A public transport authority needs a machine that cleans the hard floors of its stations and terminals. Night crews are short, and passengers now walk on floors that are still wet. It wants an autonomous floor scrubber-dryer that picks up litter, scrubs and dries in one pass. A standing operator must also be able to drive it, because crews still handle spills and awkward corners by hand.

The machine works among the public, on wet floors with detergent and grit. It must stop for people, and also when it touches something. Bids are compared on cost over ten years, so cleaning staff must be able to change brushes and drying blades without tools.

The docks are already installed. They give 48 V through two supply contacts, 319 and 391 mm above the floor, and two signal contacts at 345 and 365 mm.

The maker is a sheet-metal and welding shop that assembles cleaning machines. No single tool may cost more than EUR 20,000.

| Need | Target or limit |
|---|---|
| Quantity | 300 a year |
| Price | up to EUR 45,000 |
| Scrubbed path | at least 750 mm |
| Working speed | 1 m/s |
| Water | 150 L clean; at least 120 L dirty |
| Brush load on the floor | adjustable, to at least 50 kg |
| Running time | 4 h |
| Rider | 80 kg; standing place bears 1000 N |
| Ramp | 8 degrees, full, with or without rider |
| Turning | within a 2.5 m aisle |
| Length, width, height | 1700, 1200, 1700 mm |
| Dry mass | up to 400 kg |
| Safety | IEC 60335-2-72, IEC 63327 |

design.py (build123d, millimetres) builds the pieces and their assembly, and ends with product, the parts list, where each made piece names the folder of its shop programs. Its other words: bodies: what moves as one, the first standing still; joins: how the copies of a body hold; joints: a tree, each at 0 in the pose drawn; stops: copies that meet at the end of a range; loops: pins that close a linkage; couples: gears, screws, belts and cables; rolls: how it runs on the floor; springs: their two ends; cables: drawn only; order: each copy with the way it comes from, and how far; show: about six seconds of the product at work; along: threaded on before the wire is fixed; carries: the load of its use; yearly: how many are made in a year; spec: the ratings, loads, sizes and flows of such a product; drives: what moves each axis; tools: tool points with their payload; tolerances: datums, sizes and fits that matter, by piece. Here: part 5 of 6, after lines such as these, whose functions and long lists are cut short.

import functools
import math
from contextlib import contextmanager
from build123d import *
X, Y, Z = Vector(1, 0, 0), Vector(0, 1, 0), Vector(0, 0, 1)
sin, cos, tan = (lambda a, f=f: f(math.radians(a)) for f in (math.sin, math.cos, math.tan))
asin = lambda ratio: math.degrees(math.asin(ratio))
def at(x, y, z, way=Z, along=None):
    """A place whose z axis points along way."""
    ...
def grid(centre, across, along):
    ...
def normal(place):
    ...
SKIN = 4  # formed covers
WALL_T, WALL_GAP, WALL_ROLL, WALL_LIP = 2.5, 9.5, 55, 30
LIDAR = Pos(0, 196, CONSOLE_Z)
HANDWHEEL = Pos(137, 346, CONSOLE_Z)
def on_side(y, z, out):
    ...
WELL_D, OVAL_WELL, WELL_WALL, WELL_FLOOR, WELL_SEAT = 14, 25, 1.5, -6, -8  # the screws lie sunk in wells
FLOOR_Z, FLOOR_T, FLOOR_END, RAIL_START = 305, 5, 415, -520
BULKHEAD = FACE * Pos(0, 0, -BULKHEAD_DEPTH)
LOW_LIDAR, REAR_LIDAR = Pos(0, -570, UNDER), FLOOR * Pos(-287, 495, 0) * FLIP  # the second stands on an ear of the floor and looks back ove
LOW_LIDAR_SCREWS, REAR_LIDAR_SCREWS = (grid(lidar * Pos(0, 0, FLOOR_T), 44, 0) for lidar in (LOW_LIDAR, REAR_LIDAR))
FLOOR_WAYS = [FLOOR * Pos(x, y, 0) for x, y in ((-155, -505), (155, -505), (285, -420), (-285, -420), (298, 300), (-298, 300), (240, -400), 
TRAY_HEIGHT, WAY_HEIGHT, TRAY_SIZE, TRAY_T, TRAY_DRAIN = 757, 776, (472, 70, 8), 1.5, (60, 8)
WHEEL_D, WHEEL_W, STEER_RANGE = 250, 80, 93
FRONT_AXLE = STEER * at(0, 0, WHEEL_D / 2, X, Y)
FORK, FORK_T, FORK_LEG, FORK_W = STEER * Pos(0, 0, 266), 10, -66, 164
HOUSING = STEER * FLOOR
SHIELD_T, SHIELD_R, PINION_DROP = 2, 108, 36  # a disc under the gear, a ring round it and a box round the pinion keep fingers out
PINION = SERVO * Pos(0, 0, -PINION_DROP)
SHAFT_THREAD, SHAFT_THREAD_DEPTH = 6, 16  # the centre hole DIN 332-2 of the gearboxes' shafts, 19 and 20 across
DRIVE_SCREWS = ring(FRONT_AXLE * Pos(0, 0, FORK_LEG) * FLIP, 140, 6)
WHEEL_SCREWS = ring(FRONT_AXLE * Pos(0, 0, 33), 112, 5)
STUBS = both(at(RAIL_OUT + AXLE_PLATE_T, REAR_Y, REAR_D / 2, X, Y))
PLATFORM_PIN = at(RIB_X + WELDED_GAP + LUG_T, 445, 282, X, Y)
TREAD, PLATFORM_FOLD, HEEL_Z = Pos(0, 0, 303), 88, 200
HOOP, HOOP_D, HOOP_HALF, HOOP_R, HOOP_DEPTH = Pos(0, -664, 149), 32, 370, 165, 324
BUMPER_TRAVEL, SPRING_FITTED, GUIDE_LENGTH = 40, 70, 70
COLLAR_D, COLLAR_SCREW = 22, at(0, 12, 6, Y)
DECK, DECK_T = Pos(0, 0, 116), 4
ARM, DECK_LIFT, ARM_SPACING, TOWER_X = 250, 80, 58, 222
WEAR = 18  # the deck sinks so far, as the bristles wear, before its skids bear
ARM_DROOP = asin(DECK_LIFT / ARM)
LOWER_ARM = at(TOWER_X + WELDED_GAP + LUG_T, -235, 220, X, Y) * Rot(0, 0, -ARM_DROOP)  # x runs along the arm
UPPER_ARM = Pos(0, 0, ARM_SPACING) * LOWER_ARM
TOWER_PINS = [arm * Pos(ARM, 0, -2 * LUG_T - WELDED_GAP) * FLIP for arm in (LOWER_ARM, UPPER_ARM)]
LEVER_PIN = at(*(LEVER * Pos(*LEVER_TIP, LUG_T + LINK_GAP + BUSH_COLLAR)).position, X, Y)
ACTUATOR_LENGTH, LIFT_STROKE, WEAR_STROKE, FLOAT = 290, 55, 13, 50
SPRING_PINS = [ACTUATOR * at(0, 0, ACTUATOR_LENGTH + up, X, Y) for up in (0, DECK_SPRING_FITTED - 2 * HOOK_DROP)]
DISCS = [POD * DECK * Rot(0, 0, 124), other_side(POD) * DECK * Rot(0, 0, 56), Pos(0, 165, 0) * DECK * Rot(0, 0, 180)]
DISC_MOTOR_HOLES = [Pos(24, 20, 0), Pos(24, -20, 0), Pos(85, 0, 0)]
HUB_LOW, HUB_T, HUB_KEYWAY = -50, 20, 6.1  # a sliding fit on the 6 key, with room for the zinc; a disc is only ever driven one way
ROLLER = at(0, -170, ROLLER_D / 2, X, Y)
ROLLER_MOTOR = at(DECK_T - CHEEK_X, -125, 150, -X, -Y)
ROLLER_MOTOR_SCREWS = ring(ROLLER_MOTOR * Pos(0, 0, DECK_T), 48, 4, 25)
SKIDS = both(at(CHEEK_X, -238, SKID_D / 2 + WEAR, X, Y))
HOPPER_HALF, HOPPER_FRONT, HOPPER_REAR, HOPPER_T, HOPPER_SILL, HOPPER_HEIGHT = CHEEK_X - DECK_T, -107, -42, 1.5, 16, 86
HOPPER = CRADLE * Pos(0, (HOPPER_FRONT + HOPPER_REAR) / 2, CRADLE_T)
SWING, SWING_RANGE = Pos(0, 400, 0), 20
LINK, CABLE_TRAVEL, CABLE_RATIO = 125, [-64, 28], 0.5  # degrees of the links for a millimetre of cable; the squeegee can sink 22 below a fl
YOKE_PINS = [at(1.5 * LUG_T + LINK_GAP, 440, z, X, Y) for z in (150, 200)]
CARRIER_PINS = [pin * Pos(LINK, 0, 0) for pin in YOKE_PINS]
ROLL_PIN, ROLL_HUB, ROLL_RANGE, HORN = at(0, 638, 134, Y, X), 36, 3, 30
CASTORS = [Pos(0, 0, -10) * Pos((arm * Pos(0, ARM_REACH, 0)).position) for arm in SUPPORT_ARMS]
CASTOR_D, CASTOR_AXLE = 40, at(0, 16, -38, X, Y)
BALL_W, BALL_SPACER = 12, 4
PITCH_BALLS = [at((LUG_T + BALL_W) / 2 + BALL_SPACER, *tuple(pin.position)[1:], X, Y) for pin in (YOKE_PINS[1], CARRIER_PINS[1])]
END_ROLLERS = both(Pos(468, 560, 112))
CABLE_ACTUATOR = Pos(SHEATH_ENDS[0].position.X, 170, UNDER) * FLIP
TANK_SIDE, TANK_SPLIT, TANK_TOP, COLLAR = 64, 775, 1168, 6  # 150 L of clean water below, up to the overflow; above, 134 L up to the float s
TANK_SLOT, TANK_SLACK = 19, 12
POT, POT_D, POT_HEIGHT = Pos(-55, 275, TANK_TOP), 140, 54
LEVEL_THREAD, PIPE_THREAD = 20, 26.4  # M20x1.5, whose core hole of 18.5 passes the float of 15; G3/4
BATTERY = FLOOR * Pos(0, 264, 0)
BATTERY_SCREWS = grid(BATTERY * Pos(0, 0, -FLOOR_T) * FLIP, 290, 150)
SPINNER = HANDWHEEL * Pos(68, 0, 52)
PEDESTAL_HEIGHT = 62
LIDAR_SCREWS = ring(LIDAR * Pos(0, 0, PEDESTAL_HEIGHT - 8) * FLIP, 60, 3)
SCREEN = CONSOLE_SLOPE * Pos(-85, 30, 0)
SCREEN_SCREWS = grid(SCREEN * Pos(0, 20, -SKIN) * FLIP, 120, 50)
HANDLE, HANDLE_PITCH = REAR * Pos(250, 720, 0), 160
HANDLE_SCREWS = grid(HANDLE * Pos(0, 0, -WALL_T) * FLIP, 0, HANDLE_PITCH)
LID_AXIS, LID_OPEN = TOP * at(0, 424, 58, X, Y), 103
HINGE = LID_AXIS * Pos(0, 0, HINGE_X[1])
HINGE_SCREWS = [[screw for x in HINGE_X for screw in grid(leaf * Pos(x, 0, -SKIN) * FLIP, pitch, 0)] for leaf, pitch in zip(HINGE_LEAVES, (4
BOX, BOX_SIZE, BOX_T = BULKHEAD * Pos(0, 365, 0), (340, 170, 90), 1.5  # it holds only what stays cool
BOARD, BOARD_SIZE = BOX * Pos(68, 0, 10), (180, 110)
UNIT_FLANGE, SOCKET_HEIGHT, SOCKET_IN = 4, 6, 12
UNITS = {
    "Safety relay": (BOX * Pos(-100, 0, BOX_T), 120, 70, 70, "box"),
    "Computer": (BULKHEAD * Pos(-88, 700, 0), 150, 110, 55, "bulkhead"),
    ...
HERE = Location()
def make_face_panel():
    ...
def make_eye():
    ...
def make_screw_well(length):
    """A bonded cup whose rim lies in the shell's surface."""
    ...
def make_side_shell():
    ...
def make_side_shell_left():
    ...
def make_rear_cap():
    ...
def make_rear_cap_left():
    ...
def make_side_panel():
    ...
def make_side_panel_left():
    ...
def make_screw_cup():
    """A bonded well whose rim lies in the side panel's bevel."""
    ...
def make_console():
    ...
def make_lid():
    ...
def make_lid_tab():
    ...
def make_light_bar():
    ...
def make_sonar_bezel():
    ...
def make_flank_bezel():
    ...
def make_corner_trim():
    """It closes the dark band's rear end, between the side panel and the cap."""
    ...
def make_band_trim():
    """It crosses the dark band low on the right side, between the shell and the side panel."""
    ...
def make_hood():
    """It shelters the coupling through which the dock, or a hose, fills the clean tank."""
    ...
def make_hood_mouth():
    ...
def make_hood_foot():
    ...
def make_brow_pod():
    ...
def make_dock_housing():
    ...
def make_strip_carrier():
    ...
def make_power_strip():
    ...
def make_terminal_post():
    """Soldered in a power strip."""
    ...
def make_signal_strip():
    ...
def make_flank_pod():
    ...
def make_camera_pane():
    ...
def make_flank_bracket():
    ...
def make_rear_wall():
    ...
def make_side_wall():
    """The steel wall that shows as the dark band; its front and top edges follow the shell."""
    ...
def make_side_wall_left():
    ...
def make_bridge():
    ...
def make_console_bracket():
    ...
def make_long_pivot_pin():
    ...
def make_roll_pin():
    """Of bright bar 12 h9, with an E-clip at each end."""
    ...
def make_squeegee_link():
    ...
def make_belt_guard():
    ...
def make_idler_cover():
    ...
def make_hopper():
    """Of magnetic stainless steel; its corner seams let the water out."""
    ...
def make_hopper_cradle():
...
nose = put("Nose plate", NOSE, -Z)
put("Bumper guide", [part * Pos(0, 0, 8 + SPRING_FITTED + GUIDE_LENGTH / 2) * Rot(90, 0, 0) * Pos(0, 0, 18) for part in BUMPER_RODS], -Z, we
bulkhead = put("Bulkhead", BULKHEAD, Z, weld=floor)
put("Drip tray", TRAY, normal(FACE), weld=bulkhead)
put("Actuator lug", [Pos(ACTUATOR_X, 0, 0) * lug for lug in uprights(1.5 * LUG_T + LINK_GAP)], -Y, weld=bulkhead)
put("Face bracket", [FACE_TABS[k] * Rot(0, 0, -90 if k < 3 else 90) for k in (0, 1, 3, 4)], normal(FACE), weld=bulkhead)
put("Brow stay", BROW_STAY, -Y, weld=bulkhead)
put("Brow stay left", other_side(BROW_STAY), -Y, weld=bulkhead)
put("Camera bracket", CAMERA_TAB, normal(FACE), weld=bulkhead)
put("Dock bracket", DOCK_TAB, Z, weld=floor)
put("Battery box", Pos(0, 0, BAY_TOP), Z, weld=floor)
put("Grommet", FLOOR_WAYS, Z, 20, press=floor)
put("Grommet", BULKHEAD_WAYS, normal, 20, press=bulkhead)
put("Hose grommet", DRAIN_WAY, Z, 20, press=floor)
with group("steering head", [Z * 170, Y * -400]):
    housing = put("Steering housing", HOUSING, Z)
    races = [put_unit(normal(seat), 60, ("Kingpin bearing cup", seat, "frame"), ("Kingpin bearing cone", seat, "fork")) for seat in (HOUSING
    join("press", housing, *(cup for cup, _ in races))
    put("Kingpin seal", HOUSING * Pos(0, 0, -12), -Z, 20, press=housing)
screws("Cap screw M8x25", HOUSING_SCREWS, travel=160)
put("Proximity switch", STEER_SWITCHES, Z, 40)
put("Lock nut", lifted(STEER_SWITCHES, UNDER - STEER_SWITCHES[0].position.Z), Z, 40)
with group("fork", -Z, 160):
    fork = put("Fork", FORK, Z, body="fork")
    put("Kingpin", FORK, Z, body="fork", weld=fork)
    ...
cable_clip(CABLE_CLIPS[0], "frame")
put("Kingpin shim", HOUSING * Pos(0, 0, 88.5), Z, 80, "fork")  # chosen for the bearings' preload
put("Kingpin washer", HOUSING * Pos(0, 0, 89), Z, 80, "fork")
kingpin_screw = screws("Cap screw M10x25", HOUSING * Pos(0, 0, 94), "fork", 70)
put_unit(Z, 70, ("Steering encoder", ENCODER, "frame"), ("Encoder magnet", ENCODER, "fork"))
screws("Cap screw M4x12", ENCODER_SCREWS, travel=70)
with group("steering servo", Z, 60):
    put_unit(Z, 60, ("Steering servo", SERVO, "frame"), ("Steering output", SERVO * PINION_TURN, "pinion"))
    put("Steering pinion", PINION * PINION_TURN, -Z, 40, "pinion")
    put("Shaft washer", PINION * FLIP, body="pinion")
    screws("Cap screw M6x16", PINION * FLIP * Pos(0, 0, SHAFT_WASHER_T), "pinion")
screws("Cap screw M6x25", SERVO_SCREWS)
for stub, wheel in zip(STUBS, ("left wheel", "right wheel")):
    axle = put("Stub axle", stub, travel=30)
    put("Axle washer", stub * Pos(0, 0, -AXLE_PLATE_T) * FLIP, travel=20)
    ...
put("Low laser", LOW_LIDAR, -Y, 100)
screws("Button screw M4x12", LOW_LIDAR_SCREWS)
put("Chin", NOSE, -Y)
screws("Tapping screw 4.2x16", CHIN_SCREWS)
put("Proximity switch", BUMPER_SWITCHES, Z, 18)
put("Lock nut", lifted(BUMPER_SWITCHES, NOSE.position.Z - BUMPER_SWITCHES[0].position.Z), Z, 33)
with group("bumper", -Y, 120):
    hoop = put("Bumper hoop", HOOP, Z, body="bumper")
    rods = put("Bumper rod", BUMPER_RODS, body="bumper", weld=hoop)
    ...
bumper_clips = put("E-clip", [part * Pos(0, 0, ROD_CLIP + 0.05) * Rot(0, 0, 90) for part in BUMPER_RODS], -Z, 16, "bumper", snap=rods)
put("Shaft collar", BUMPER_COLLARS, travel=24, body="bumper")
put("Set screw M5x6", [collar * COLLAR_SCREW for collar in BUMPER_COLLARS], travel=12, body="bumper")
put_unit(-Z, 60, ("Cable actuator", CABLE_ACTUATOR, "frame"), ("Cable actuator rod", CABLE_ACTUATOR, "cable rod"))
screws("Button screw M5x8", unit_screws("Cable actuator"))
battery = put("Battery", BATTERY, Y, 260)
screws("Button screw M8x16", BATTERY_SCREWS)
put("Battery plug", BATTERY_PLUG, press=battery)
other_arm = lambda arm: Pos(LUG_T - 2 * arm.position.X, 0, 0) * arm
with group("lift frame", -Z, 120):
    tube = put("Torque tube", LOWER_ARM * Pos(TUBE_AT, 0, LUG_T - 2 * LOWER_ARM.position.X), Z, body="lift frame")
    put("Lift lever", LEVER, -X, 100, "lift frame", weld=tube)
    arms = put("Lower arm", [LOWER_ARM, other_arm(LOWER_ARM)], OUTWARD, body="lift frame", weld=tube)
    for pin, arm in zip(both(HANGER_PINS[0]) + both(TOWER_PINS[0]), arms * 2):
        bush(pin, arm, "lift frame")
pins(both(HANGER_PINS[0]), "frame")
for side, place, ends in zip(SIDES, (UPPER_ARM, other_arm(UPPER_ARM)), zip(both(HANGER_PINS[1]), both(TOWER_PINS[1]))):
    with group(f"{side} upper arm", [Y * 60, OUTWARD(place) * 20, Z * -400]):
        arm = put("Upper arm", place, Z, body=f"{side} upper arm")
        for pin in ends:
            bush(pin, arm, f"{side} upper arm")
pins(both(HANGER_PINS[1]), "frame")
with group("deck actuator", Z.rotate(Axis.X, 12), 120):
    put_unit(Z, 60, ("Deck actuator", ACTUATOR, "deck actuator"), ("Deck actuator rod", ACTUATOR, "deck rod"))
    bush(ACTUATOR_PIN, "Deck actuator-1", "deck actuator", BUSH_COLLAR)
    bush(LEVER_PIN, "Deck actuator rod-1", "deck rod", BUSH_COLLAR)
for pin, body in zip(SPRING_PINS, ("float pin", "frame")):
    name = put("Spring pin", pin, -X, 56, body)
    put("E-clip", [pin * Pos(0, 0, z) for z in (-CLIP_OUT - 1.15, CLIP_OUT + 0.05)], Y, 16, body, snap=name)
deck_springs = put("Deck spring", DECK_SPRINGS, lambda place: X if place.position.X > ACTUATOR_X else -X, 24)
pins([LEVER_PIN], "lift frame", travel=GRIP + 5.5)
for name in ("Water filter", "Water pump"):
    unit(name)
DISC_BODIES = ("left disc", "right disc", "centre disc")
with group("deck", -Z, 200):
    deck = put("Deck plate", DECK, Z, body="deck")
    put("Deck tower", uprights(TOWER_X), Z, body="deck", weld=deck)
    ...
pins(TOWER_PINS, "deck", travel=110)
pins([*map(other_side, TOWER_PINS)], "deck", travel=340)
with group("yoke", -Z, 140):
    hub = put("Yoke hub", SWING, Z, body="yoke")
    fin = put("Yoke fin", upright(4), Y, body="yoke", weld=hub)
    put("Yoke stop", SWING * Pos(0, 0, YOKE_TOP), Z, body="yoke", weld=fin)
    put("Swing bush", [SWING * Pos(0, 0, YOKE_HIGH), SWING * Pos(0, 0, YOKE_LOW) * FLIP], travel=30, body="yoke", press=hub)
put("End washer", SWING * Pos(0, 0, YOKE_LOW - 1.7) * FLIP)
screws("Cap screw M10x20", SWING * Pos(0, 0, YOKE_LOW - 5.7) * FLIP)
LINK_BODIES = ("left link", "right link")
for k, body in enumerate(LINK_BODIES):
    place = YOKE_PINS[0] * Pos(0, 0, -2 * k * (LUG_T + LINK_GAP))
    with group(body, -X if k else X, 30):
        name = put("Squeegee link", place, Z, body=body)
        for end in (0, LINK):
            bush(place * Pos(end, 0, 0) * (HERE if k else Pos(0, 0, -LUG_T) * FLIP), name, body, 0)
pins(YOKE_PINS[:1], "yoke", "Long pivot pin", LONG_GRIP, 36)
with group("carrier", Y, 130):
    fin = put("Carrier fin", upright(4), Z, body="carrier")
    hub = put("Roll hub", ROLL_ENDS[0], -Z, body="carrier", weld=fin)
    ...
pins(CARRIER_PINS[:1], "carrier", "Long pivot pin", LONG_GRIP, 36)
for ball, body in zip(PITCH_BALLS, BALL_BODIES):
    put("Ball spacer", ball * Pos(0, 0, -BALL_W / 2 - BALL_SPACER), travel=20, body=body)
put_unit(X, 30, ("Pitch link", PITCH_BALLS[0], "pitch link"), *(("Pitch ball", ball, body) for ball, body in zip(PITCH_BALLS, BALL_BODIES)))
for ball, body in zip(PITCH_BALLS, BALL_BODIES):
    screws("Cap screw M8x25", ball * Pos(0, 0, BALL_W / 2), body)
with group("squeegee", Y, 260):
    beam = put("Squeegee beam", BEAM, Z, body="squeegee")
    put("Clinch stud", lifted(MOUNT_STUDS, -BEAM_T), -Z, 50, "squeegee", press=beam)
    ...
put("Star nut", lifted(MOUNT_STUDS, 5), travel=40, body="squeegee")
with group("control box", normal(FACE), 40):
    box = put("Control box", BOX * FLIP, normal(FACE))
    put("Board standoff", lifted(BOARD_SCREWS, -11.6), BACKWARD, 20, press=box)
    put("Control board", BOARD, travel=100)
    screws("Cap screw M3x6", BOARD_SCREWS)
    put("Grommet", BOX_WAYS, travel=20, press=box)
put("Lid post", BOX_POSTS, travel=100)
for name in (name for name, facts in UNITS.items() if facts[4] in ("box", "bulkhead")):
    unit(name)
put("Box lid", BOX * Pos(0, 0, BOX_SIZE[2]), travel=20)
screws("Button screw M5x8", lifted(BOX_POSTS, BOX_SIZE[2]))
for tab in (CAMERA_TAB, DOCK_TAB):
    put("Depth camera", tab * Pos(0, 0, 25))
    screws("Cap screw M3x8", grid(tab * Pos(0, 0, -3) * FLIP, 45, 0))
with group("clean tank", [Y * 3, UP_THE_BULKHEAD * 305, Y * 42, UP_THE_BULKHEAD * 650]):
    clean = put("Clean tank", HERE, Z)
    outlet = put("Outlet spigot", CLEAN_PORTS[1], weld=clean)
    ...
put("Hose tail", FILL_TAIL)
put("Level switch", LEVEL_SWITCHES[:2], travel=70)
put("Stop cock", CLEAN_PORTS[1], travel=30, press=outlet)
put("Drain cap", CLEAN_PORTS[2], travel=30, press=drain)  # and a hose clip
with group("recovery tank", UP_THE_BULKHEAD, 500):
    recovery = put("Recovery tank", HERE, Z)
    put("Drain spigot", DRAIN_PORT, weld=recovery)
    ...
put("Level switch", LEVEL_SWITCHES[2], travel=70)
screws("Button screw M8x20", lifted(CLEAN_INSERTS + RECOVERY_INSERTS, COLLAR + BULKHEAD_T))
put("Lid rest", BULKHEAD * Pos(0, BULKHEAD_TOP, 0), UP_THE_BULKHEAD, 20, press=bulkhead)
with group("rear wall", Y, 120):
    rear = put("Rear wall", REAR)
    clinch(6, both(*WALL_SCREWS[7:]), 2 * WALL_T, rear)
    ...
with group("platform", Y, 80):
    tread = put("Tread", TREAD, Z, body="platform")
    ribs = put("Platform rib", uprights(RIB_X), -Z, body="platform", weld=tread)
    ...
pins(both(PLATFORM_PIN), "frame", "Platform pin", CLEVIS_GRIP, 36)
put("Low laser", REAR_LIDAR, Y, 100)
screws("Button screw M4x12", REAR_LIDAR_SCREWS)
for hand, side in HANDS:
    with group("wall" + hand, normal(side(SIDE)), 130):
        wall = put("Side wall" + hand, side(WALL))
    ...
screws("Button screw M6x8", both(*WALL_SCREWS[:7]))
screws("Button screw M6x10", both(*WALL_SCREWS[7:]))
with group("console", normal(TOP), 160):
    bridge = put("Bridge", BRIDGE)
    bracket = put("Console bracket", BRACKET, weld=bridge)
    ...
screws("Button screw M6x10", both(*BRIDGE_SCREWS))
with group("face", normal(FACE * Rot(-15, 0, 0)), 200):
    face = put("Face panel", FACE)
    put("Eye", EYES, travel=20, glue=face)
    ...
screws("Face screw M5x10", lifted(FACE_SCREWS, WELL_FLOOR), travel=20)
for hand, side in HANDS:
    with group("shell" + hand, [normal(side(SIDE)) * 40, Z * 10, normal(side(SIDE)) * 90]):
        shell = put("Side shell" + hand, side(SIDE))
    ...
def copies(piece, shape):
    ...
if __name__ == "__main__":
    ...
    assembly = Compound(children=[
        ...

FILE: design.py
        *copies("Brush magnet", make_peg(12, 0, 4)),  # Brush magnet
        *copies("Centre brush", make_centre_brush()),  # Centre brush
        *copies("Roller motor", make_roller_motor()),  # Roller motor
        *copies("Roller motor shaft", make_peg(8, 2.2, 38)),  # Roller motor shaft
        *copies("Flange bearing", make_flange_bearing()),  # Flange bearing
        *copies("Flange bearing ring", make_flange_bearing_ring()),  # Flange bearing ring
        *copies("Roller shaft", make_roller_shaft()),  # Roller shaft
        *copies("Roller pin", make_peg(4, 0, 30)),  # Roller pin
        *copies("Roller brush", make_roller_brush()),  # Roller brush
        *copies("Idler cover", make_idler_cover()),  # Idler cover
        *copies("Thumb screw M5x10", make_screw("Thumb", 5, 10)),  # Thumb screw M5x10
        *copies("Set screw M5x6", make_peg(5, -6, 0)),  # Set screw M5x6
        *copies("Skid wheel", make_skid_wheel()),  # Skid wheel
        *copies("Wheel screw", make_shoulder_screw(12)),  # Wheel screw
        *copies("Nut M6", make_nut(6, 10, 7)),  # Nut M6
        *copies("Roller pulley", make_roller_pulley()),  # Roller pulley
        *copies("Motor pulley", make_motor_pulley()),  # Motor pulley
        *copies("Belt", make_belt()),  # Belt
        *copies("Belt guard", make_belt_guard()),  # Belt guard
        *copies("Hopper", make_hopper()),  # Hopper
        *copies("Hopper cradle", make_hopper_cradle()),  # Hopper cradle
        *copies("Hopper ramp", make_hopper_ramp()),  # Hopper ramp
        *copies("Hopper magnet", make_peg(12, 0, 4)),  # Hopper magnet
        *copies("Hopper knob", make_hopper_knob()),  # Hopper knob
        *copies("Yoke hub", make_yoke_hub()),  # Yoke hub
        *copies("Yoke fin", make_yoke_fin()),  # Yoke fin
        *copies("Yoke stop", make_yoke_stop()),  # Yoke stop
        *copies("Swing bush", make_bush(20.12, 23.07, 30, 1.5, 20)),  # Swing bush
        *copies("Squeegee link", make_squeegee_link()),  # Squeegee link
        *copies("Long pivot pin", make_long_pivot_pin()),  # Long pivot pin
        *copies("Carrier plate", make_carrier_plate()),  # Carrier plate
        *copies("Carrier fin", make_carrier_fin()),  # Carrier fin
        *copies("Roll hub", make_roll_hub()),  # Roll hub
        *copies("Roll lug", make_roll_lug()),  # Roll lug
        *copies("Roll pin", make_roll_pin()),  # Roll pin
        *copies("Pitch link", make_pitch_link()),  # Pitch link
        *copies("Pitch ball", make_pitch_ball()),  # Pitch ball
        *copies("Ball spacer", make_ring(14, 8.2, BALL_SPACER)),  # Ball spacer
        *copies("Squeegee beam", make_squeegee_beam()),  # Squeegee beam
        *copies("Clinch stud", make_peg(6, 0, 40)),  # Clinch stud
        *copies("Front rib", make_front_rib()),  # Front rib
        *copies("Rear rib", make_rear_rib()),  # Rear rib
        *copies("Beam end", make_beam_end()),  # Beam end
        *copies("Suction stub", make_suction_stub()),  # Suction stub
        *copies("Front blade", make_front_blade()),  # Front blade
        *copies("Front band", make_front_band()),  # Front band
        *copies("Rear blade", make_rear_blade()),  # Rear blade
        *copies("Rear band", make_rear_band()),  # Rear band
        *copies("Support arm", make_support_arm()),  # Support arm
        *copies("Star nut", make_star_nut(6)),  # Star nut
        *copies("Lock knob", make_star_nut(8)),  # Lock knob
        *copies("Castor stem", make_castor_stem()),  # Castor stem
        *copies("Castor fork", make_castor_fork()),  # Castor fork
        *copies("Castor wheel", make_castor_wheel()),  # Castor wheel
        *copies("End roller", make_end_roller()),  # End roller
        *copies("Control box", make_control_box()),  # Control box
        *copies("Board standoff", make_ring(4.2, 3, 10)),  # Board standoff
        *copies("Control board", make_control_board()),  # Control board
        *copies("Cap screw M3x6", make_screw("Cap", 3, 6)),  # Cap screw M3x6
        *copies("Lid post", make_hex_post(5, 10, BOX_SIZE[2] - BOX_T, 6)),  # Lid post
        *copies("Computer", make_unit("Computer")),  # Computer
        *copies("Safety relay", make_unit("Safety relay")),  # Safety relay
        *copies("Converter", make_unit("Converter")),  # Converter
        *copies("Traction drive", make_unit("Traction drive")),  # Traction drive
        *copies("Steering drive", make_unit("Steering drive")),  # Steering drive
        *copies("Brush drive", make_unit("Brush drive")),  # Brush drive
        *copies("Contactor", make_unit("Contactor")),  # Contactor
        *copies("Main fuse", make_unit("Main fuse")),  # Main fuse
        *copies("Charge relay", make_unit("Charge relay")),  # Charge relay
        *copies("Precharge relay", make_unit("Precharge relay")),  # Precharge relay
        *copies("Board relay", make_unit("Board relay")),  # Board relay
        *copies("Branch fuses", make_unit("Branch fuses")),  # Branch fuses
        *copies("Box lid", make_box_lid()),  # Box lid
        *copies("Depth camera", make_depth_camera()),  # Depth camera
        *copies("Cap screw M3x8", make_screw("Cap", 3, 8)),  # Cap screw M3x8
        *copies("Clean tank", make_clean_tank()),  # Clean tank
        *copies("Outlet spigot", make_outlet_spigot()),  # Outlet spigot
        *copies("Tank spigot", make_tank_spigot()),  # Tank spigot
        *copies("Fill boss", make_fill_boss()),  # Fill boss
        *copies("Hose tail", make_hose_tail()),  # Hose tail
        *copies("Tank insert", make_tank_insert()),  # Tank insert
        *copies("Overflow pipe", make_overflow_pipe()),  # Overflow pipe
        *copies("Level switch", make_level_switch()),  # Level switch
        *copies("Stop cock", make_stop_cock()),  # Stop cock
        *copies("Drain cap", make_drain_cap()),  # Drain cap
        *copies("Recovery tank", make_recovery_tank()),  # Recovery tank
        *copies("Drain spigot", make_drain_spigot()),  # Drain spigot
        *copies("Inlet pipe", make_inlet_pipe()),  # Inlet pipe
        *copies("Tank post", make_tank_post()),  # Tank post
        *copies("Tank tie", make_tank_tie()),  # Tank tie
        *copies("Intake pipe", make_intake_pipe()),  # Intake pipe
        *copies("Fan pot", make_fan_pot()),  # Fan pot
        *copies("Fan post", make_hex_post(8, 13, POT_HEIGHT, 12)),  # Fan post
        *copies("Tank cover", make_tank_cover()),  # Tank cover
        *copies("Thumb screw M8x16", make_screw("Thumb", 8, 16)),  # Thumb screw M8x16
        *copies("Lid rest", make_lid_rest()),  # Lid rest
        *copies("Debris basket", make_basket()),  # Debris basket
        *copies("Float cage", make_float_cage()),  # Float cage
        *copies("Fan", make_fan()),  # Fan
        *copies("Fan gasket", make_fan_gasket()),  # Fan gasket
        *copies("Button screw M8x20", make_screw("Button", 8, 20)),  # Button screw M8x20
        *copies("Silencer", make_silencer()),  # Silencer
        *copies("Rear wall", make_rear_wall()),  # Rear wall
        *copies("Clinch nut M6", make_clinch_nut(6, 11, 4)),  # Clinch nut M6
        *copies("Drain valve", make_drain_valve()),  # Drain valve
        *copies("Charge socket", make_unit("Charge socket")),  # Charge socket
        *copies("Stop button", make_panel_switch(40, 34)),  # Stop button
        *copies("Sounder", make_sounder()),  # Sounder
        *copies("Panel nut", make_nut(22, 27, 6)),  # Panel nut
        *copies("Platform catch", make_platform_catch()),  # Platform catch
        *copies("Grab handle", make_grab_handle()),  # Grab handle
        *copies("Hose clip", make_hose_clip()),  # Hose clip
        *copies("Tank buffer", make_pad(120, 30, TANK_SLACK + 3)),  # Tank buffer
        *copies("Side wall", make_side_wall()),  # Side wall
        *copies("Panel standoff", make_ring(7.1, 5, 8)),  # Panel standoff
        *copies("LED strip", make_pad(470, 10, 3)),  # LED strip
        *copies("Corner trim", make_corner_trim()),  # Corner trim
        *copies("Band trim", make_band_trim()),  # Band trim
        *copies("Side wall left", make_side_wall_left()),  # Side wall left
        *copies("Button screw M6x8", make_screw("Button", 6, 8)),  # Button screw M6x8
        *copies("Button screw M6x10", make_screw("Button", 6, 10)),  # Button screw M6x10
        *copies("Bridge", make_bridge()),  # Bridge
        *copies("Console bracket", make_console_bracket()),  # Console bracket
        *copies("Console", make_console()),  # Console
        *copies("Touch screen", make_screen()),  # Touch screen
        *copies("Reset button", make_panel_switch(24, 19)),  # Reset button
        *copies("Direction switch", make_panel_switch(24, 26)),  # Direction switch
        *copies("Key switch", make_panel_switch(24, 22)),  # Key switch
        *copies("Lid", make_lid()),  # Lid
        *copies("Lid gasket", make_lid_gasket()),  # Lid gasket
        *copies("Lid tab", make_lid_tab()),  # Lid tab
        *copies("Hinge fixed", make_hinge_fixed()),  # Hinge fixed
        *copies("Hinge moving", make_hinge_moving()),  # Hinge moving
        *copies("Button screw M4x8", make_screw("Button", 4, 8)),  # Button screw M4x8
        *copies("Laser pedestal", make_lidar_pedestal()),  # Laser pedestal
        *copies("Top laser", make_top_lidar()),  # Top laser
        *copies("Top laser cap", make_top_lidar_cap()),  # Top laser cap
        *copies("Cap screw M5x16", make_screw("Cap", 5, 16)),  # Cap screw M5x16
        *copies("Cap screw M6x20", make_screw("Cap", 6, 20)),  # Cap screw M6x20
        *copies("Column", make_column()),  # Column
        *copies("Column bearing outer", make_race(28, 17.3, 8, 0.3)),  # Column bearing outer
        *copies("Column bearing inner", make_race(17.1, 12, 8, 0.3)),  # Column bearing inner
        *copies("Column shaft", make_column_shaft()),  # Column shaft
        *copies("Handwheel pin", make_peg(4, 0, 28)),  # Handwheel pin
        *copies("Button screw M5x20", make_screw("Button", 5, 20)),  # Button screw M5x20
        *copies("Nut M5", make_nut(5, 8, 6.2)),  # Nut M5
        *copies("Angle sensor", make_angle_sensor()),  # Angle sensor
        *copies("Angle sensor rotor", make_angle_sensor_rotor()),  # Angle sensor rotor
        *copies("Handwheel", make_handwheel()),  # Handwheel
        *copies("Spinner", make_spinner()),  # Spinner
        *copies("Spinner screw", make_shoulder_screw(35)),  # Spinner screw
        *copies("Face panel", make_face_panel()),  # Face panel
        *copies("Eye", make_eye()),  # Eye
        *copies("Board post", make_board_post()),  # Board post
        *copies("Eye board", make_eye_board()),  # Eye board
        *copies("Tapping screw 2.9x9.5", make_screw("Tapping", 2.9, 9.5)),  # Tapping screw 2.9x9.5
        *copies("Sonar", make_sonar()),  # Sonar
        *copies("Dark sonar bezel", make_sonar_bezel()),  # Dark sonar bezel
        *copies("Fill spigot", make_fill_spigot()),  # Fill spigot
        *copies("Fill coupling", make_fill_coupling()),  # Fill coupling
        *copies("Hood", make_hood()),  # Hood
        *copies("Hood mouth", make_hood_mouth()),  # Hood mouth
        *copies("Hood foot", make_hood_foot()),  # Hood foot
        *copies("Brow pod", make_brow_pod()),  # Brow pod
        *copies("Brow camera", make_brow_camera()),  # Brow camera
        *copies("Dock housing", make_dock_housing()),  # Dock housing
        *copies("Camera pane", make_camera_pane()),  # Camera pane
        *copies("Strip carrier", make_strip_carrier()),  # Strip carrier
        *copies("Power strip", make_power_strip()),  # Power strip
        *copies("Terminal post", make_terminal_post()),  # Terminal post
        *copies("Signal strip", make_signal_strip()),  # Signal strip
        *copies("Cable lug", make_cable_lug()),  # Cable lug
        *copies("Cap screw M6x10", make_screw("Cap", 6, 10)),  # Cap screw M6x10
        *copies("Face screw M5x10", make_screw("Button", 5, 10)),  # Face screw M5x10
        *copies("Side shell", make_side_shell()),  # Side shell
        *copies("Light bar", make_light_bar()),  # Light bar
        *copies("Sonar bezel", make_sonar_bezel()),  # Sonar bezel
        *copies("Flank bezel", make_flank_bezel()),  # Flank bezel
        *copies("Rear cap", make_rear_cap()),  # Rear cap
        *copies("Side panel", make_side_panel()),  # Side panel
        *copies("Screw cup", make_screw_cup()),  # Screw cup
        *copies("Round well", make_screw_well(WELL_D)),  # Round well
        *copies("Dark round well", make_screw_well(WELL_D)),  # Dark round well
        *copies("Oval well", make_screw_well(OVAL_WELL)),  # Oval well
        *copies("Flank bracket", make_flank_bracket()),  # Flank bracket
        *copies("Flank pod", make_flank_pod()),  # Flank pod
        *copies("Side shell left", make_side_shell_left()),  # Side shell left
        *copies("Rear cap left", make_rear_cap_left()),  # Rear cap left
        *copies("Side panel left", make_side_panel_left()),  # Side panel left
    ])

# ---------------------------------------------------------------- the product
STEEL, STAINLESS, ALUMINIUM, ACETAL = "mild steel S235", "stainless steel 304", "aluminium 6061-T6", "acetal (POM)"
DARK, WHITE, BLACK, RED = "#28292b paint", "#f6f6f6 plastic", "#161617 plastic", "#e8504a plastic"
MADE = [
    (STEEL, DARK, "Floor, Rail, Cross member, Doubler, Gear guard, Pinion guard, Arm hanger, Platform lug, Platform stop, Apron, Nose plate, Bumper guide, Bulkhead, Drip tray, Actuator lug, Face bracket, Brow stay, "
                  "Brow stay left, Camera bracket, Dock bracket, Battery box, Bumper hoop, Bumper sleeve, Tread, Platform rib, Torque tube, Lift lever, Lower arm, Upper arm, Yoke hub, Yoke fin, Yoke stop, "
                  "Squeegee link, Carrier plate, Carrier fin, Roll hub, Roll lug, Rear wall, Side wall, Side wall left, Bridge, Console bracket"),
    ("structural steel S355", DARK, "Axle plate, Fork, Kingpin, Steering stop"),
    (STEEL, "zinc steel", "Steering housing, Gear shield, Kingpin washer, Axle washer, Bearing spacer, Brush hub, Control box, Box lid, Flank bracket"),
    ("steel C45", "blackened steel", "Steering gear, Steering pinion, Stop pin"),
    ("steel C45", "zinc steel", "Stub axle"),
    (STAINLESS, DARK, "Swing pin, Bumper rod, Deck plate, Deck tower, Pod guard, Guard tab, Drive cheek, Spray bar, Idler cover, Hopper cradle, Squeegee beam, Front rib, Rear rib, Beam end, Suction stub, Front band, Rear band, Support arm"),
    (STAINLESS, "stainless steel", "End washer, Shaft washer, Pivot pin, Long pivot pin, Platform pin, Roll pin, Spring pin, Skirt strap, Roller shaft, Column shaft, Tank cover"),
    ("stainless steel 430", DARK, "Hopper"),
    ("spring steel", "blackened steel", "Bumper spring, Deck spring"),
    (ALUMINIUM, "#e0641e paint", "Wheel hub"),
    (ALUMINIUM, "#f6f6f6 paint", "Laser pedestal"),
    (ALUMINIUM, "#161617 paint", "Column"),
    ("brass C260", "gold", "Power strip, Signal strip"),
    ("brass C360", "brass", "Terminal post"),
    ("ABS", "#2a2b2d plastic", "Face panel, Hood, Hood mouth, Dock housing"),
    ("ABS", WHITE, "Side shell, Side shell left, Rear cap, Rear cap left, Side panel, Side panel left, Console, Lid, Screw cup, Round well, Oval well, Sonar bezel, Flank bezel, Flank pod"),
    ("ABS", BLACK, "Dark sonar bezel, Dark round well, Corner trim, Band trim, Lid tab, Board post, Fill spigot, Belt guard"),
    ("acrylic", "#28e6f0 plastic", "Eye, Light bar"),
    ("acrylic", "#050505 clear", "Camera pane"),
    ("PA12", DARK, "Brow pod, Hood foot"),
    (ACETAL, BLACK, "Skid wheel, End roller, Spinner, Strip carrier"),
    ("PP", BLACK, "Chin"),
    ("HDPE", "#3a3c40 plastic", "Clean tank, Recovery tank, Tank spigot, Outlet spigot, Drain spigot, Inlet pipe, Tank post, Tank tie, Intake pipe, Fan pot, Overflow pipe"),
    ("bakelite", BLACK, "Handwheel"),
    ("rubber NR", RED, "Pod skirt, Front blade, Rear blade"),
    ("rubber NBR", BLACK, "Hopper ramp"),
    ("foam", BLACK, "Fan gasket, Lid gasket"),
    ("FR4", "green plastic", "Control board, Eye board"),
]
pieces = {name: {"folder": name.lower().removeprefix("dark ").replace(" ", "_"), "material": material, "finish": finish} for material, finish, names in MADE for name in names.split(", ")}
PITCH = {3: 0.5, 4: 0.7, 5: 0.8, 6: 1, 8: 1.25, 10: 1.5, 12: 1, LEVEL_THREAD: 1.5, 22: 1.5, PIPE_THREAD: 1.814}


def point(place, x=0, y=0, z=0):
    return [round(v, 3) for v in (place * Pos(x, y, z)).position]


def direction(place):
    return [round(v, 5) for v in normal(place)]


def threads(d, z0, z1, where=(HERE,), frame=HERE, male=False):
    return [{"male": male, "d": d, "pitch": PITCH[d], "from": point(frame.inverse() * place, z=z0), "to": point(frame.inverse() * place, z=z1)} for place in where]


def centre_thread(end):
    return threads(SHAFT_THREAD, end, end + SHAFT_THREAD_DEPTH)


def buy(what, material, finish, **parts):
    """Lists the parts of one bought unit, each with its grams, or with its grams and threads."""
    for name, facts in parts.items():
        grams, *tapped = facts if isinstance(facts, tuple) else (facts,)
        pieces[name.replace("_", " ")] = {"bought": what, "material": material, "finish": finish, "grams": grams, **({"threads": sum(tapped, [])} if tapped else {})}

for name in places:
    kind, _, size = name.partition(" screw ")
    if standard := {"Cap": "ISO4762", "Button": "ISO7380", "Face": "ISO7380", "Tapping": "TAPPING", "Set": "ISO4026"}.get(kind):
        pieces[name] = {"bought": f"{standard} {size}", "finish": "blackened steel" if kind == "Face" else "stainless steel"}
pieces |= {name: {"bought": what} for name, what in {
    "E-clip": "DIN6799 9", "Brush magnet": "MAGNET 12x4", "Lock nut": "ISO4035 M12x1", "Roller pin": "ISO2338 4x30", "Handwheel pin": "ISO2338 4x28",
    "Panel standoff": "STANDOFF M5x8", "Nut M5": "ISO7040 M5", "Nut M6": "ISO7040 M6", "Board standoff": "STANDOFF M3x10",
    "Hopper magnet": "MAGNET 12x4", "Clinch nut M6": "CLINCH M6",
    "Wheel bearing outer": "BEARING 6205", "Wheel bearing inner": "BEARING 6205", "Column bearing outer": "BEARING 6001", "Column bearing inner": "BEARING 6001"}.items()}
METAL, BRIGHT, GREY = "steel", "stainless steel", "#8c9094 plastic"
buy("thumb screw DIN 464 M5x10, stainless", STAINLESS, "blackened steel", Thumb_screw_M5x10=(14, threads(5, 0, -10, male=True)))
buy("thumb screw DIN 464 M8x16, stainless", STAINLESS, BRIGHT, Thumb_screw_M8x16=(58, threads(8, 0, -16, male=True)))
buy("shoulder screw ISO 7379 8x12 M6, stainless", STAINLESS, BRIGHT, Wheel_screw=(12, threads(6, 0, -11, male=True)))
buy("shoulder screw ISO 7379 8x35 M6, stainless", STAINLESS, "blackened steel", Spinner_screw=(21, threads(6, 0, -11, male=True)))
buy("self-clinching stud M6x40, hardened, for stainless sheet to 92 HRB", "stainless steel 420", BRIGHT, Clinch_stud=(9, threads(6, 2, 40, male=True)))
buy("star knob DIN 6336 M6, tapped through", "PA6", BLACK, Star_nut=(22, threads(6, 0, 22)))
buy("star knob DIN 6336 M8, tapped through", "PA6", BLACK, Lock_knob=(24, threads(8, 0, 22)))
buy("swivel castor 40x16, stainless, with a polyurethane wheel and an M8 stem", STAINLESS, BRIGHT, Castor_stem=(45, threads(8, 0, 50, male=True)), Castor_fork=45, Castor_wheel=22)
pieces["Castor wheel"] |= {"material": "TPU", "finish": BLACK}
buy("turnbuckle link with two rod ends ISO 12240-4 M8, 115 to 135 between centres", STAINLESS, BRIGHT, Pitch_link=120, Pitch_ball=10)
buy("spacer 8.2x14x4", STAINLESS, BRIGHT, Ball_spacer=3)
buy("hexagon spacer M5, male and female", "brass C360", "brass", Lid_post=(58, threads(5, 0, -6, male=True), threads(5, BOX_SIZE[2] - BOX_T, BOX_SIZE[2] - BOX_T - 10)))
buy("hexagon spacer M8, male and female", "brass C360", "brass", Fan_post=(65, threads(8, 0, -12, male=True), threads(8, POT_HEIGHT, POT_HEIGHT - 16)))
buy("spin-weld boss with a blind brass thread M8", "HDPE", BLACK, Tank_insert=(16, threads(8, COLLAR, -14)))
buy("spin-weld boss G3/4", "HDPE", BLACK, Fill_boss=(8, threads(PIPE_THREAD, COLLAR - 1, -12)))
buy("hose tail G3/4 x 25 with its O-ring", "PP", GREY, Hose_tail=(15, threads(PIPE_THREAD, 0, -14, male=True)))
buy("push-on edge trim for 3 mm sheet", "rubber EPDM", BLACK, Lid_rest=35)
buy("flanged polymer plain bearing 12x14x9", ACETAL, GREY, Pivot_bush=1)
buy("wrapped bronze flanged bush ISO 3547 12x14x9, CuSn8, 120 MPa at rest", "phosphor bronze", "bronze", Bronze_bush=4)
buy("flanged polymer plain bearing 20x23x21", ACETAL, GREY, Swing_bush=4)
buy("open grommet for a 28 hole", "rubber EPDM", BLACK, Grommet=3)
buy("open grommet for a 48 hole", "rubber EPDM", BLACK, Hose_grommet=4)
buy("angled tubular cable lug 10 mm2, M6", "copper", "copper", Cable_lug=8)
buy("rubber-lined P-clip for a 12 cable", STAINLESS, BLACK, Cable_clip=9)
buy("rubber-lined P-clip for a 44 hose", STAINLESS, BLACK, Hose_clip=22)
buy("hose cap 25", "rubber EPDM", BLACK, Drain_cap=10)
buy("solid tube plug 32x40 with a cross hole", "HDPE", BLACK, Hoop_plug=26)
buy("shaft collar 12x22x12, tapped M5", METAL, "zinc steel", Shaft_collar=(24, threads(5, -1, -6, [COLLAR_SCREW])))
buy("elbow hose tail 12 with a weld stub 8, stainless", STAINLESS, BRIGHT, Spray_elbow=40)
buy("ribbed tube plug 12", "HDPE", BLACK, Spray_bar_plug=1)
buy("taper roller bearing 32007, 35x62x18", METAL, METAL, Kingpin_bearing_cup=80, Kingpin_bearing_cone=145)
buy("shim ring DIN 988 35x45x0.5", METAL, METAL, Kingpin_shim=2)
buy("radial shaft seal 45x62x7", "rubber NBR", BLACK, Kingpin_seal=20)
buy("sealed flange ball bearing UFL002, 15 bore, stainless", STAINLESS, BRIGHT, Flange_bearing=80, Flange_bearing_ring=(30, threads(5, -1.5, -6, [RING_SCREW])))
buy("solid polyurethane drive wheel 250x80", METAL, BLACK, Front_wheel=5200)
buy("solid press-on tyre 220x80, rubber on a steel band of 100 bore", METAL, BLACK, Rear_tyre=3600)
buy("wheel drive: brushless motor 48 V 1000 W, planetary gearbox 30:1, encoder, spring-applied brake 24 V with hand release", METAL, DARK,
    Wheel_drive=(10500, threads(8, -FORK_T, -FORK_T - 12, DRIVE_SCREWS, FRONT_AXLE)), Wheel_drive_hub=(3600, threads(8, -8, -26, WHEEL_SCREWS, FRONT_AXLE)))
buy("servo motor 48 V 200 W with planetary gearbox 32:1 and encoder", METAL, DARK, Steering_servo=4100, Steering_output=(90, centre_thread(0.5 - PINION_DROP)))
buy("contactless absolute encoder 24 V, CANopen, with its magnet", ALUMINIUM, "aluminium", Steering_encoder=170, Encoder_magnet=12)
buy("self-locking linear actuator 24 V 60 W, 1500 N, 100 stroke, with end switches and potentiometer", ALUMINIUM, "aluminium", Deck_actuator=1400, Deck_actuator_rod=280)
buy("self-locking linear actuator 24 V 30 W, 500 N, 100 stroke, with end switches", ALUMINIUM, "aluminium", Cable_actuator=900, Cable_actuator_rod=120)
buy("flat brushless gear motor 48 V 350 W, 15:1, 200 rpm, with Hall sensors", ALUMINIUM, BLACK,
    Disc_motor=(2750, threads(6, 0, 14, DISC_MOTOR_HOLES)), Disc_motor_shaft=(150, centre_thread(HUB_LOW + 0.5)))
buy("brushless motor 48 V 200 W, 2400 rpm, with Hall sensors", ALUMINIUM, BLACK, Roller_motor=(1400, threads(4, -DECK_T, -14, ROLLER_MOTOR_SCREWS, ROLLER_MOTOR)), Roller_motor_shaft=14)
buy("toothed pulley HTD 3M, 54 teeth", ALUMINIUM, "aluminium", Roller_pulley=(95, threads(5, 0, -6.4, [PULLEY_SCREW], ROLLER)))
buy("toothed pulley HTD 3M, 18 teeth", ALUMINIUM, "aluminium", Motor_pulley=(18, threads(5, 0, -5.9, [MOTOR_PULLEY_SCREW], ROLLER_MOTOR)))
buy("toothed belt HTD 3M, 15 wide", "rubber CR", BLACK, Belt=14)
buy("disc scrubbing brush 240 with three-lobe socket", "PP", BLACK, Side_brush=900)
buy("disc scrubbing brush 376 with three-lobe socket", "PP", "#141c6e plastic", Centre_brush=1900)
buy("roller brush 110x340", "PP", "#5a64aa plastic", Roller_brush=1000)
buy("lithium iron phosphate battery 48 V 120 Ah with protection, thermistors and CAN", METAL, DARK, Battery=(55000, threads(8, -FLOOR_T, -22, BATTERY_SCREWS, BATTERY)))
buy("battery plug 48 V 160 A with signal pins and pull handle", "PA6", RED, Battery_plug=190)
buy("brushless bypass suction fan 48 V 500 W with its driver and enable input", ALUMINIUM, "aluminium", Fan=2700)
buy("flanged exhaust silencer, foam lined, with a 40 hose tail", "PP", BLACK, Silencer=220)
buy("float cage with shut-off ball, for a 40 pipe", "PP", GREY, Float_cage=110)
buy("debris basket for a 40 pipe", "PP", GREY, Debris_basket=130)
buy("float switch 24 V, M20x1.5, fitted from outside, with sealing washer", "PP", GREY, Level_switch=(25, threads(LEVEL_THREAD, 0, -12, male=True)))
buy("angle stop cock 12 mm, push-fit", "PP", GREY, Stop_cock=35)
buy("self-adhesive foam pad 120x30x15", "foam", BLACK, Tank_buffer=8)
buy("elbow quick coupling 19, for solvent welding", "ABS", BLACK, Fill_coupling=30)
buy("water filter 12 mm, 50 mesh", "PP", GREY, Water_filter=190)
buy("diaphragm pump 24 V 30 W, 4 L/min", "PP", BLACK, Water_pump=620)
buy("solenoid water valve 24 V 8 W", "PP", BLACK, Water_valve=210)
buy("motorised drain valve 38 mm, 24 V 10 W", "PP", GREY, Drain_valve=650)
buy("fanless computer 24 V 45 W with CAN, Ethernet and USB", ALUMINIUM, "aluminium", Computer=1250)
buy("programmable safety relay 24 V 6 W, CAN: sixteen two-channel inputs, twelve safe outputs of 2 A", "PA6", "yellow plastic", Safety_relay=420)
buy("DC converter 48 V to 24 V, 15 A, with enable", ALUMINIUM, "aluminium", Converter=520)
buy("motor controller 48 V 60 A with brake output, CAN, safe inputs for forward, reverse, creep and docking speed, and a safe output for the speed", ALUMINIUM, "aluminium", Traction_drive=1050)
buy("servo controller 48 V 15 A, CAN, with safe torque off", ALUMINIUM, "aluminium", Steering_drive=420)
buy("four-channel brushless controller 48 V, 4 x 15 A, CAN, with safe torque off", ALUMINIUM, "aluminium", Brush_drive=1100)
buy("contactor 48 V 150 A with a mirror contact, coil 24 V 0.5 A", "PA6", BLACK, Contactor=420)
buy("fuse holder 48 V with a negative bar: main 100 A, charge 60 A, converter 15 A", "PA6", BLACK, Main_fuse=260)
buy("fuse holder 48 V with a negative bar: 80 A, 60 A, 20 A and 15 A", "PA6", BLACK, Branch_fuses=300)
buy("relay 48 V 80 A, coil 24 V 3 W", "PA6", BLACK, Charge_relay=150)
buy("precharge relay 48 V with a fused 22 ohm resistor and a force-guided break contact, coil 24 V 1 W", "PA6", BLACK, Precharge_relay=140)
buy("force-guided relay 24 V 16 A, two make contacts in series and a break contact, coil 1 W", "PA6", BLACK, Board_relay=110)
buy("touch-proof charging socket 48 V 50 A with cap, and two pilot contacts that the plug opens", "PA6", BLACK, Charge_socket=130)
buy("emergency stop button 22 mm, two break contacts", "PA6", "red plastic", Stop_button=(60, threads(22, 0, -30, male=True)))
buy("push button 22 mm, one make contact", "PA6", "#2060c0 plastic", Reset_button=(35, threads(22, 0, -30, male=True)))
buy("sealed panel sounder 22 mm, 24 V 0.5 W, 85 dB, pulsed", "PA6", BLACK, Sounder=(25, threads(22, 0, -30, male=True)))
buy("selector switch 22 mm: forward, reverse", "PA6", BLACK, Direction_switch=(40, threads(22, 0, -30, male=True)))
buy("drive pedal, sealed and sprung back, with Hall sender 3.3 V and two release contacts", "PA6", BLACK, Drive_pedal=260)
buy("bow handle, 160 between its M8 threads", ALUMINIUM, "#161617 paint", Grab_handle=(190, threads(8, -WALL_T, -16, HANDLE_SCREWS, HANDLE)))
buy("key switch 22 mm with three contacts: off, automatic, manual", "PA6", BLACK, Key_switch=(55, threads(22, 0, -30, male=True)))
buy("panel nut M22x1.5", "PA6", BLACK, Panel_nut=(3, threads(22, 0, 6)))
buy("inductive proximity switch M12, flush, range 2 mm, 24 V", "brass C360", "chrome", Proximity_switch=(25, threads(12, 0, 40, male=True)))
buy("pressure mat switch 380x170, 24 V", "rubber NBR", BLACK, Rider_mat=490)
buy("pot magnet 24 with M5 stud", METAL, "zinc steel", Platform_catch=(50, threads(5, 0, -6, male=True)))
buy("mushroom knob 25, tapped M5", "PA6", BLACK, Hopper_knob=(7, threads(5, 0, 10)))
buy("2D safety laser scanner 24 V 4 W, 270 degrees, with switched sets of a warning and a protective field, and safe outputs for both", "PC", BLACK, Low_laser=(370, threads(4, -FLOOR_T, -15, LOW_LIDAR_SCREWS, LOW_LIDAR)))
buy("3D laser scanner 24 V 10 W, 16 lines", ALUMINIUM, "#2882e6 plastic", Top_laser=(700, threads(5, -8, -18, LIDAR_SCREWS, LIDAR * Pos(0, 0, PEDESTAL_HEIGHT))), Top_laser_cap=130)
pieces["Top laser cap"]["finish"] = BLACK
buy("stereo depth camera, USB 5 V 3 W", ALUMINIUM, "aluminium", Depth_camera=(72, threads(3, -25, -19, grid(HERE, 45, 0))))
buy("colour camera module, USB 5 V 1 W", "PC", "#050505 plastic", Brow_camera=25)
buy("ultrasonic ranger with two sealed transducers, 24 V 0.5 W", "PC", "#050505 plastic", Sonar=30)
buy("touch screen 7 inch, 24 V 8 W", "PC", BLACK, Touch_screen=(480, threads(4, -SKIN, -13, SCREEN_SCREWS, SCREEN)))
buy("steering angle sensor 24 V with friction damper", "PA6", BLACK, Angle_sensor=(70, threads(5, -1, -6, [SENSOR_SCREW], HANDWHEEL)), Angle_sensor_rotor=20)
buy("LED strip 24 V 5 W, cyan", "silicone", "#28e6f0 plastic", LED_strip=20)
buy("torque hinge 4 N m", "zinc", BLACK, Hinge_fixed=(45, threads(4, -SKIN, -8, HINGE_SCREWS[0][2:], HINGE)), Hinge_moving=(20, threads(4, -SKIN, -8, HINGE_SCREWS[1][2:], HINGE)))


def hinge(name, on, place, span=None, moves=None, **more):
    return {"name": name, "type": "hinge", "on": on, "moves": moves or name, "at": point(place), "axis": direction(place), **({"range": span} if span else {}), **more}


def slide(name, on, moves, place, way, span):
    return {"name": name, "type": "slide", "on": on, "moves": moves, "at": point(place), "axis": list(way), "range": span}


def loop(first, second, place):
    return {"between": [first, second], "at": point(place), "axis": direction(place)}


def drive(joint, fixed, moving, rated, peak, speed, brake=False):
    return {"joint": joint, "by": [fixed, moving], "rated": rated, "peak": peak, "speed": speed, "brake": brake}


RAISED, SUNK = round(ARM_DROOP, 1), round(asin((DECK_LIFT + WEAR) / ARM) - ARM_DROOP + 0.1, 1)
LINK_SPAN = [CABLE_RATIO * end for end in CABLE_TRAVEL]
ACROSS = lambda place: at(*place.position, X, Y)
joints = [
    hinge("steering", "frame", HOUSING, [-STEER_RANGE, STEER_RANGE], "fork"),
    hinge("pinion", "frame", PINION),
    hinge("traction", "fork", FRONT_AXLE, moves="front wheel"),
    hinge("left wheel", "frame", ACROSS(STUBS[0])),
    hinge("right wheel", "frame", ACROSS(STUBS[1])),
    slide("bumper", "frame", "bumper", HOOP, Y, [0, BUMPER_TRAVEL]),  # struck at a corner, it also slews 2 degrees in its slots
    hinge("platform", "frame", PLATFORM_PIN, [0, PLATFORM_FOLD]),
    slide("deck float", "frame", "float pin", SPRING_PINS[0], -Z, [0, FLOAT]),
    hinge("deck actuator", "float pin", SPRING_PINS[0], [-4, 2]),
    # The range is the deck's own travel, from worn brushes to raised; the 30 more that only stretch the springs are left out
    slide("deck lift", "deck actuator", "deck rod", LEVER_PIN, -Z, [-WEAR_STROKE, LIFT_STROKE]) | {"after": {"deck float": 0}},
    hinge("lift frame", "frame", LOWER_ARM, [-SUNK, RAISED]),
    hinge("deck", "lift frame", ACROSS(TOWER_PINS[0]), [-RAISED, SUNK]),
    hinge("left upper arm", "frame", UPPER_ARM, [-SUNK, RAISED]),
    hinge("right upper arm", "frame", other_arm(UPPER_ARM), [-SUNK, RAISED]),
    *(hinge(body, "deck", motor) for body, motor in zip(DISC_BODIES, DISCS)),
    hinge("roller", "deck", ROLLER),
    hinge("roller motor", "deck", ACROSS(ROLLER_MOTOR)),
    slide("hopper", "deck", "hopper", HOPPER, X, [0, 2 * HOPPER_HALF]) | {"comes_out": True, "holds_by": [hopper_magnets[0], hopper]},
    *(hinge(f"{side} skid", "deck", skid) for side, skid in zip(SIDES, SKIDS)),
    hinge("swing", "frame", SWING * Pos(0, 0, YOKE_HIGH), [-SWING_RANGE, SWING_RANGE], "yoke", holds_by="load"),
    slide("squeegee lift", "frame", "cable rod", CABLE_ACTUATOR * Pos(0, 0, 24), -Y, CABLE_TRAVEL),
    *(hinge(body, "yoke", YOKE_PINS[0], LINK_SPAN) for body in LINK_BODIES),
    hinge("pitch link", "yoke", PITCH_BALLS[0], LINK_SPAN),
    hinge("carrier", LINK_BODIES[0], CARRIER_PINS[0], [-LINK_SPAN[1], -LINK_SPAN[0]]),
    hinge("squeegee roll", "carrier", ROLL_PIN, [-ROLL_RANGE, ROLL_RANGE], "squeegee", holds_by="load"),
    *(hinge(f"{side} castor", "squeegee", castor) for side, castor in zip(SIDES, CASTORS)),
    *(hinge(f"{side} support wheel", f"{side} castor", castor * CASTOR_AXLE) for side, castor in zip(SIDES, CASTORS)),
    *(hinge(f"{side} end roller", "squeegee", roller) for side, roller in zip(SIDES, END_ROLLERS)),
    hinge("handwheel", "frame", HANDWHEEL, holds_by=["Angle sensor-1", "Angle sensor rotor-1"]),
    hinge("spinner", "handwheel", SPINNER),
    hinge("lid", "frame", LID_AXIS, [-LID_OPEN, 0], holds_by=["Hinge fixed-1", "Hinge moving-1"]),
]

# Supply rails and wiring
#   48 V: battery, 120 Ah, 150 A peak; by its plug and 16 mm2 to the 100 A main fuse, the contactor and the branch fuses:
#     80 A and 16 mm2 to the traction drive, 60 A and 10 mm2 to the brush drive, 20 A and 2.5 mm2 to the steering drive, 15 A and 2.5 mm2 to the fan.
#   Charging, 50 A in 10 mm2 through the 60 A fuse: from the socket, or from the power strips through the charge relay, which is open until the dock signals.
#   24 V: converter, 15 A, behind its 15 A fuse and enabled by the key; to computer and safety relay, and through the 16 A board relay to the control board, 8 A. 5 V: the computer's USB ports, 3 A. 3.3 V: on the control board.
#   Traction drive, 60 A: wheel motor, its encoder and its brake, in one cable with a loop for the steering. A lever on the motor frees the brake for pushing.
#   Steering drive, 15 A: servo, absolute encoder, two limit switches. Brush drive, 4 x 15 A: three disc motors and the roller motor, with loops for the lift.
#   Safety relay. Inputs: stop buttons, reset button, bumper switches, two fields each of the front and the rear low laser, the key's mode, rider mat, the pedal's release contacts,
#     the traction drive's speed, the charging socket's pilot contacts, and the break contacts of contactor, precharge relay and board relay; the computer asks for docking by CAN.
#     Outputs, none over 0.5 A: the coils of those three; torque off on the steering and brush drives; the lasers' field set; the sounder;
#     and forward, reverse, creep and docking speed on the traction drive, which brakes when it has neither direction.
#     The precharge relay fills the drives through 22 ohms, 2.2 A at most, for a second before the contactor closes.
#     A stop button drops them all until the reset button is pressed, and no reset is taken while a break contact shows a weld; the fan loses both its supply and its enable.
#     Automatic needs the mat empty; manual needs it loaded and the pedal held down. A plug in the charging socket takes away both directions and the contactor.
#     The front warning field, 1.2 m, allows only creep, 0.3 m/s. The front protective field, 0.4 m, and the bumper take away forward.
#     Reverse is only ever creep, with the sounder on. The rear protective field, 0.4 m beyond tread and squeegee, takes it away; in manual that field leaves out the rider.
#     Docking: only while the speed is under 0.1 m/s, and for 0.6 m at most, the front laser has a field that leaves out the dock's outline. It still guards both sides of it, and the bumper stays live.
#   Control board: a bridge each for the deck and squeegee actuators; switches for pump, water valve, drain valve, lights, the fan's enable and the charge relay;
#     one for a signal strip, which keeps the dock's water running until the clean tank is full; inputs for three float switches, key, direction switch, handwheel sensor and the other signal strip;
#     analogue inputs for the pedal and the deck actuator's potentiometer; RS-485 to the sonars; CAN to the computer, the drives and the battery.
#   Computer: top and front laser, five cameras, touch screen.
#   The battery, charging, traction and brush feeds have a lead for each pole. The others are drawn as one round sheath for all their cores, and all without plugs, ties and the grommets' inner lips
LANES = [Vector(), *((Vector(1, -1, 0) * 4.2).rotate(Axis((0, 0, 0), (1, 1, 1)), 60 * k) for k in range(6))]
cables = []


def held(way):
    """The spots of a way; the name of a body says what holds the spots after it."""
    body, spots = "frame", []
    for item in way:
        if isinstance(item, str):
            body = item
        else:
            spots.append((body, item.position if isinstance(item, Location) else Vector(item)))
    return spots


def lay(d, through, finish):
    cables.append({"d": d, "finish": finish, "through": [[body, [round(v, 1) for v in spot], [round(v, 3) for v in along.normalized()]] for body, spot, along in through]})


def bow(d, first, last, *way, finish):
    """A hose that hangs free in one smooth curve, from the direction of its first tail to that of its last."""
    spots = held(way)
    legs = [b - a for (_, a), (_, b) in zip(spots, spots[1:])]
    along = [first, *(before / before.length**2 + after / after.length**2 for before, after in zip(legs, legs[1:])), last]
    lay(d, [(*spot, heading) for spot, heading in zip(spots, along)], finish)


def lead(d, *way, finish="black rubber"):
    """A cable from corner to corner, each rounded."""
    corners = held(way)
    legs = [b - a for (_, a), (_, b) in zip(corners, corners[1:])]
    through = [(*corners[0], legs[0])]
    room = [leg.length * (0.9 if k in (0, len(legs) - 1) else 0.48) for k, leg in enumerate(legs)]
    for k, ((body, corner), before, after) in enumerate(zip(corners[1:], legs, legs[1:])):
        reach = min(3.5 * d * max(tan(before.get_angle(after) / 2), 0.3), *room[k:k + 2])
        through += [(body, corner - before.normalized() * reach, before), (body, corner + after.normalized() * reach, after)]
    lay(d, [*through, (*corners[-1], legs[-1])], finish)


def loom(d, trunk, *branches):
    """Cables that leave one unit and share a trunk, each in its own lane."""
    trunk = [spot.position if isinstance(spot, Location) else Vector(spot) for spot in trunk]
    first = (trunk[1] - trunk[0]).normalized()
    for lane, branch in zip(LANES, branches):
        lead(d, trunk[0] + lane - first * lane.dot(first), *(spot + lane for spot in trunk[1:]), *branch)


def bay(x, y, z):
    """A spot in the room between bulkhead and face."""
    return BULKHEAD * Pos(x, y, z)


def into(place, start, end=0):
    return [place * Pos(0, 0, start), place * Pos(0, 0, end)]


def plug(name, side, x=0, out=30):
    """The way into a socket in a small unit's side."""
    place, _, height = UNITS[name][:3]
    return [place * Pos(x, side * (height / 2 + SOCKET_HEIGHT + clear), 16) for clear in (out, 0)]


def socket(name, x=0, out=56):
    """The way into a socket on a large unit's front."""
    place, _, height, depth, _ = UNITS[name]
    return into(place * Pos(x, SOCKET_IN - height / 2, depth + SOCKET_HEIGHT), out)


def back(way):
    return way[::-1]


def down(way, low=282, high=345):
    return [Pos(way.position.X, way.position.Y, z) for z in (high, low)]


FRONT = 112  # the plane in which the looms run, clear of the control box


def out_of_box(way):
    inside, outside = into(BOX_WAYS[way], -14, 22)
    aside = X * (30 if way == 0 else 0)  # the first way's looms swing clear of the deck springs
    return [inside, outside, Pos(normal(BOX) * (FRONT - 32) + aside) * outside]


def from_board(x, y):
    return back(into(BOARD * Pos(x, y, 1.6), 20.4))


RELAY_LOW, RELAY_TOP = [*back(plug("Safety relay", -1, out=20)), *out_of_box(0)], [*back(plug("Safety relay", 1, out=20)), *out_of_box(3)]
INPUTS, OUTPUTS = [*from_board(-30, 45), *out_of_box(4)], [*from_board(60, 45), *out_of_box(5)]
ACTUATORS, LOADS = [*from_board(-44, -45), *out_of_box(1)], [*from_board(38, -45), *out_of_box(2)]
over_tank = lambda side: [bay(side * 185, 640, FRONT), bay(side * 180, WAY_HEIGHT, 90), bay(side * 185, WAY_HEIGHT, -30), (side * 185, 100, 1198)]
to_console = lambda side, switch: [*over_tank(side), (side * 185, 405, 1198), (switch.position.X, 415, 1240), (switch.position.X, 408, 1300), switch * Pos(0, 0, -30)]
UNDER_FLOOR = [bay(-230, 230, FRONT + 12), bay(-290, 0, 70), *down(FLOOR_WAYS[3]), (-328, -370, 282), (-328, -140, 282)]
TO_PLATFORM = [*UNDER_FLOOR, (-328, 225, 272), (-233, 260, 282), (-233, 420, 282), (-222, 450, 260), "platform", (-222, 500, 290), (-222, 522, 312)]
PEDAL_LEAD = UNITS["Drive pedal"][0] * Pos(-37, 0, 9)
to_flank = lambda side: [side(on_side(*spot)) for spot in ((300, 1196, -20), (315, 1130, 70), (320, 1010, 70), (345, 975, 96))]
HOSE, POWER = "#303134 plastic", "orange rubber"
POLES = (POWER, "black rubber")
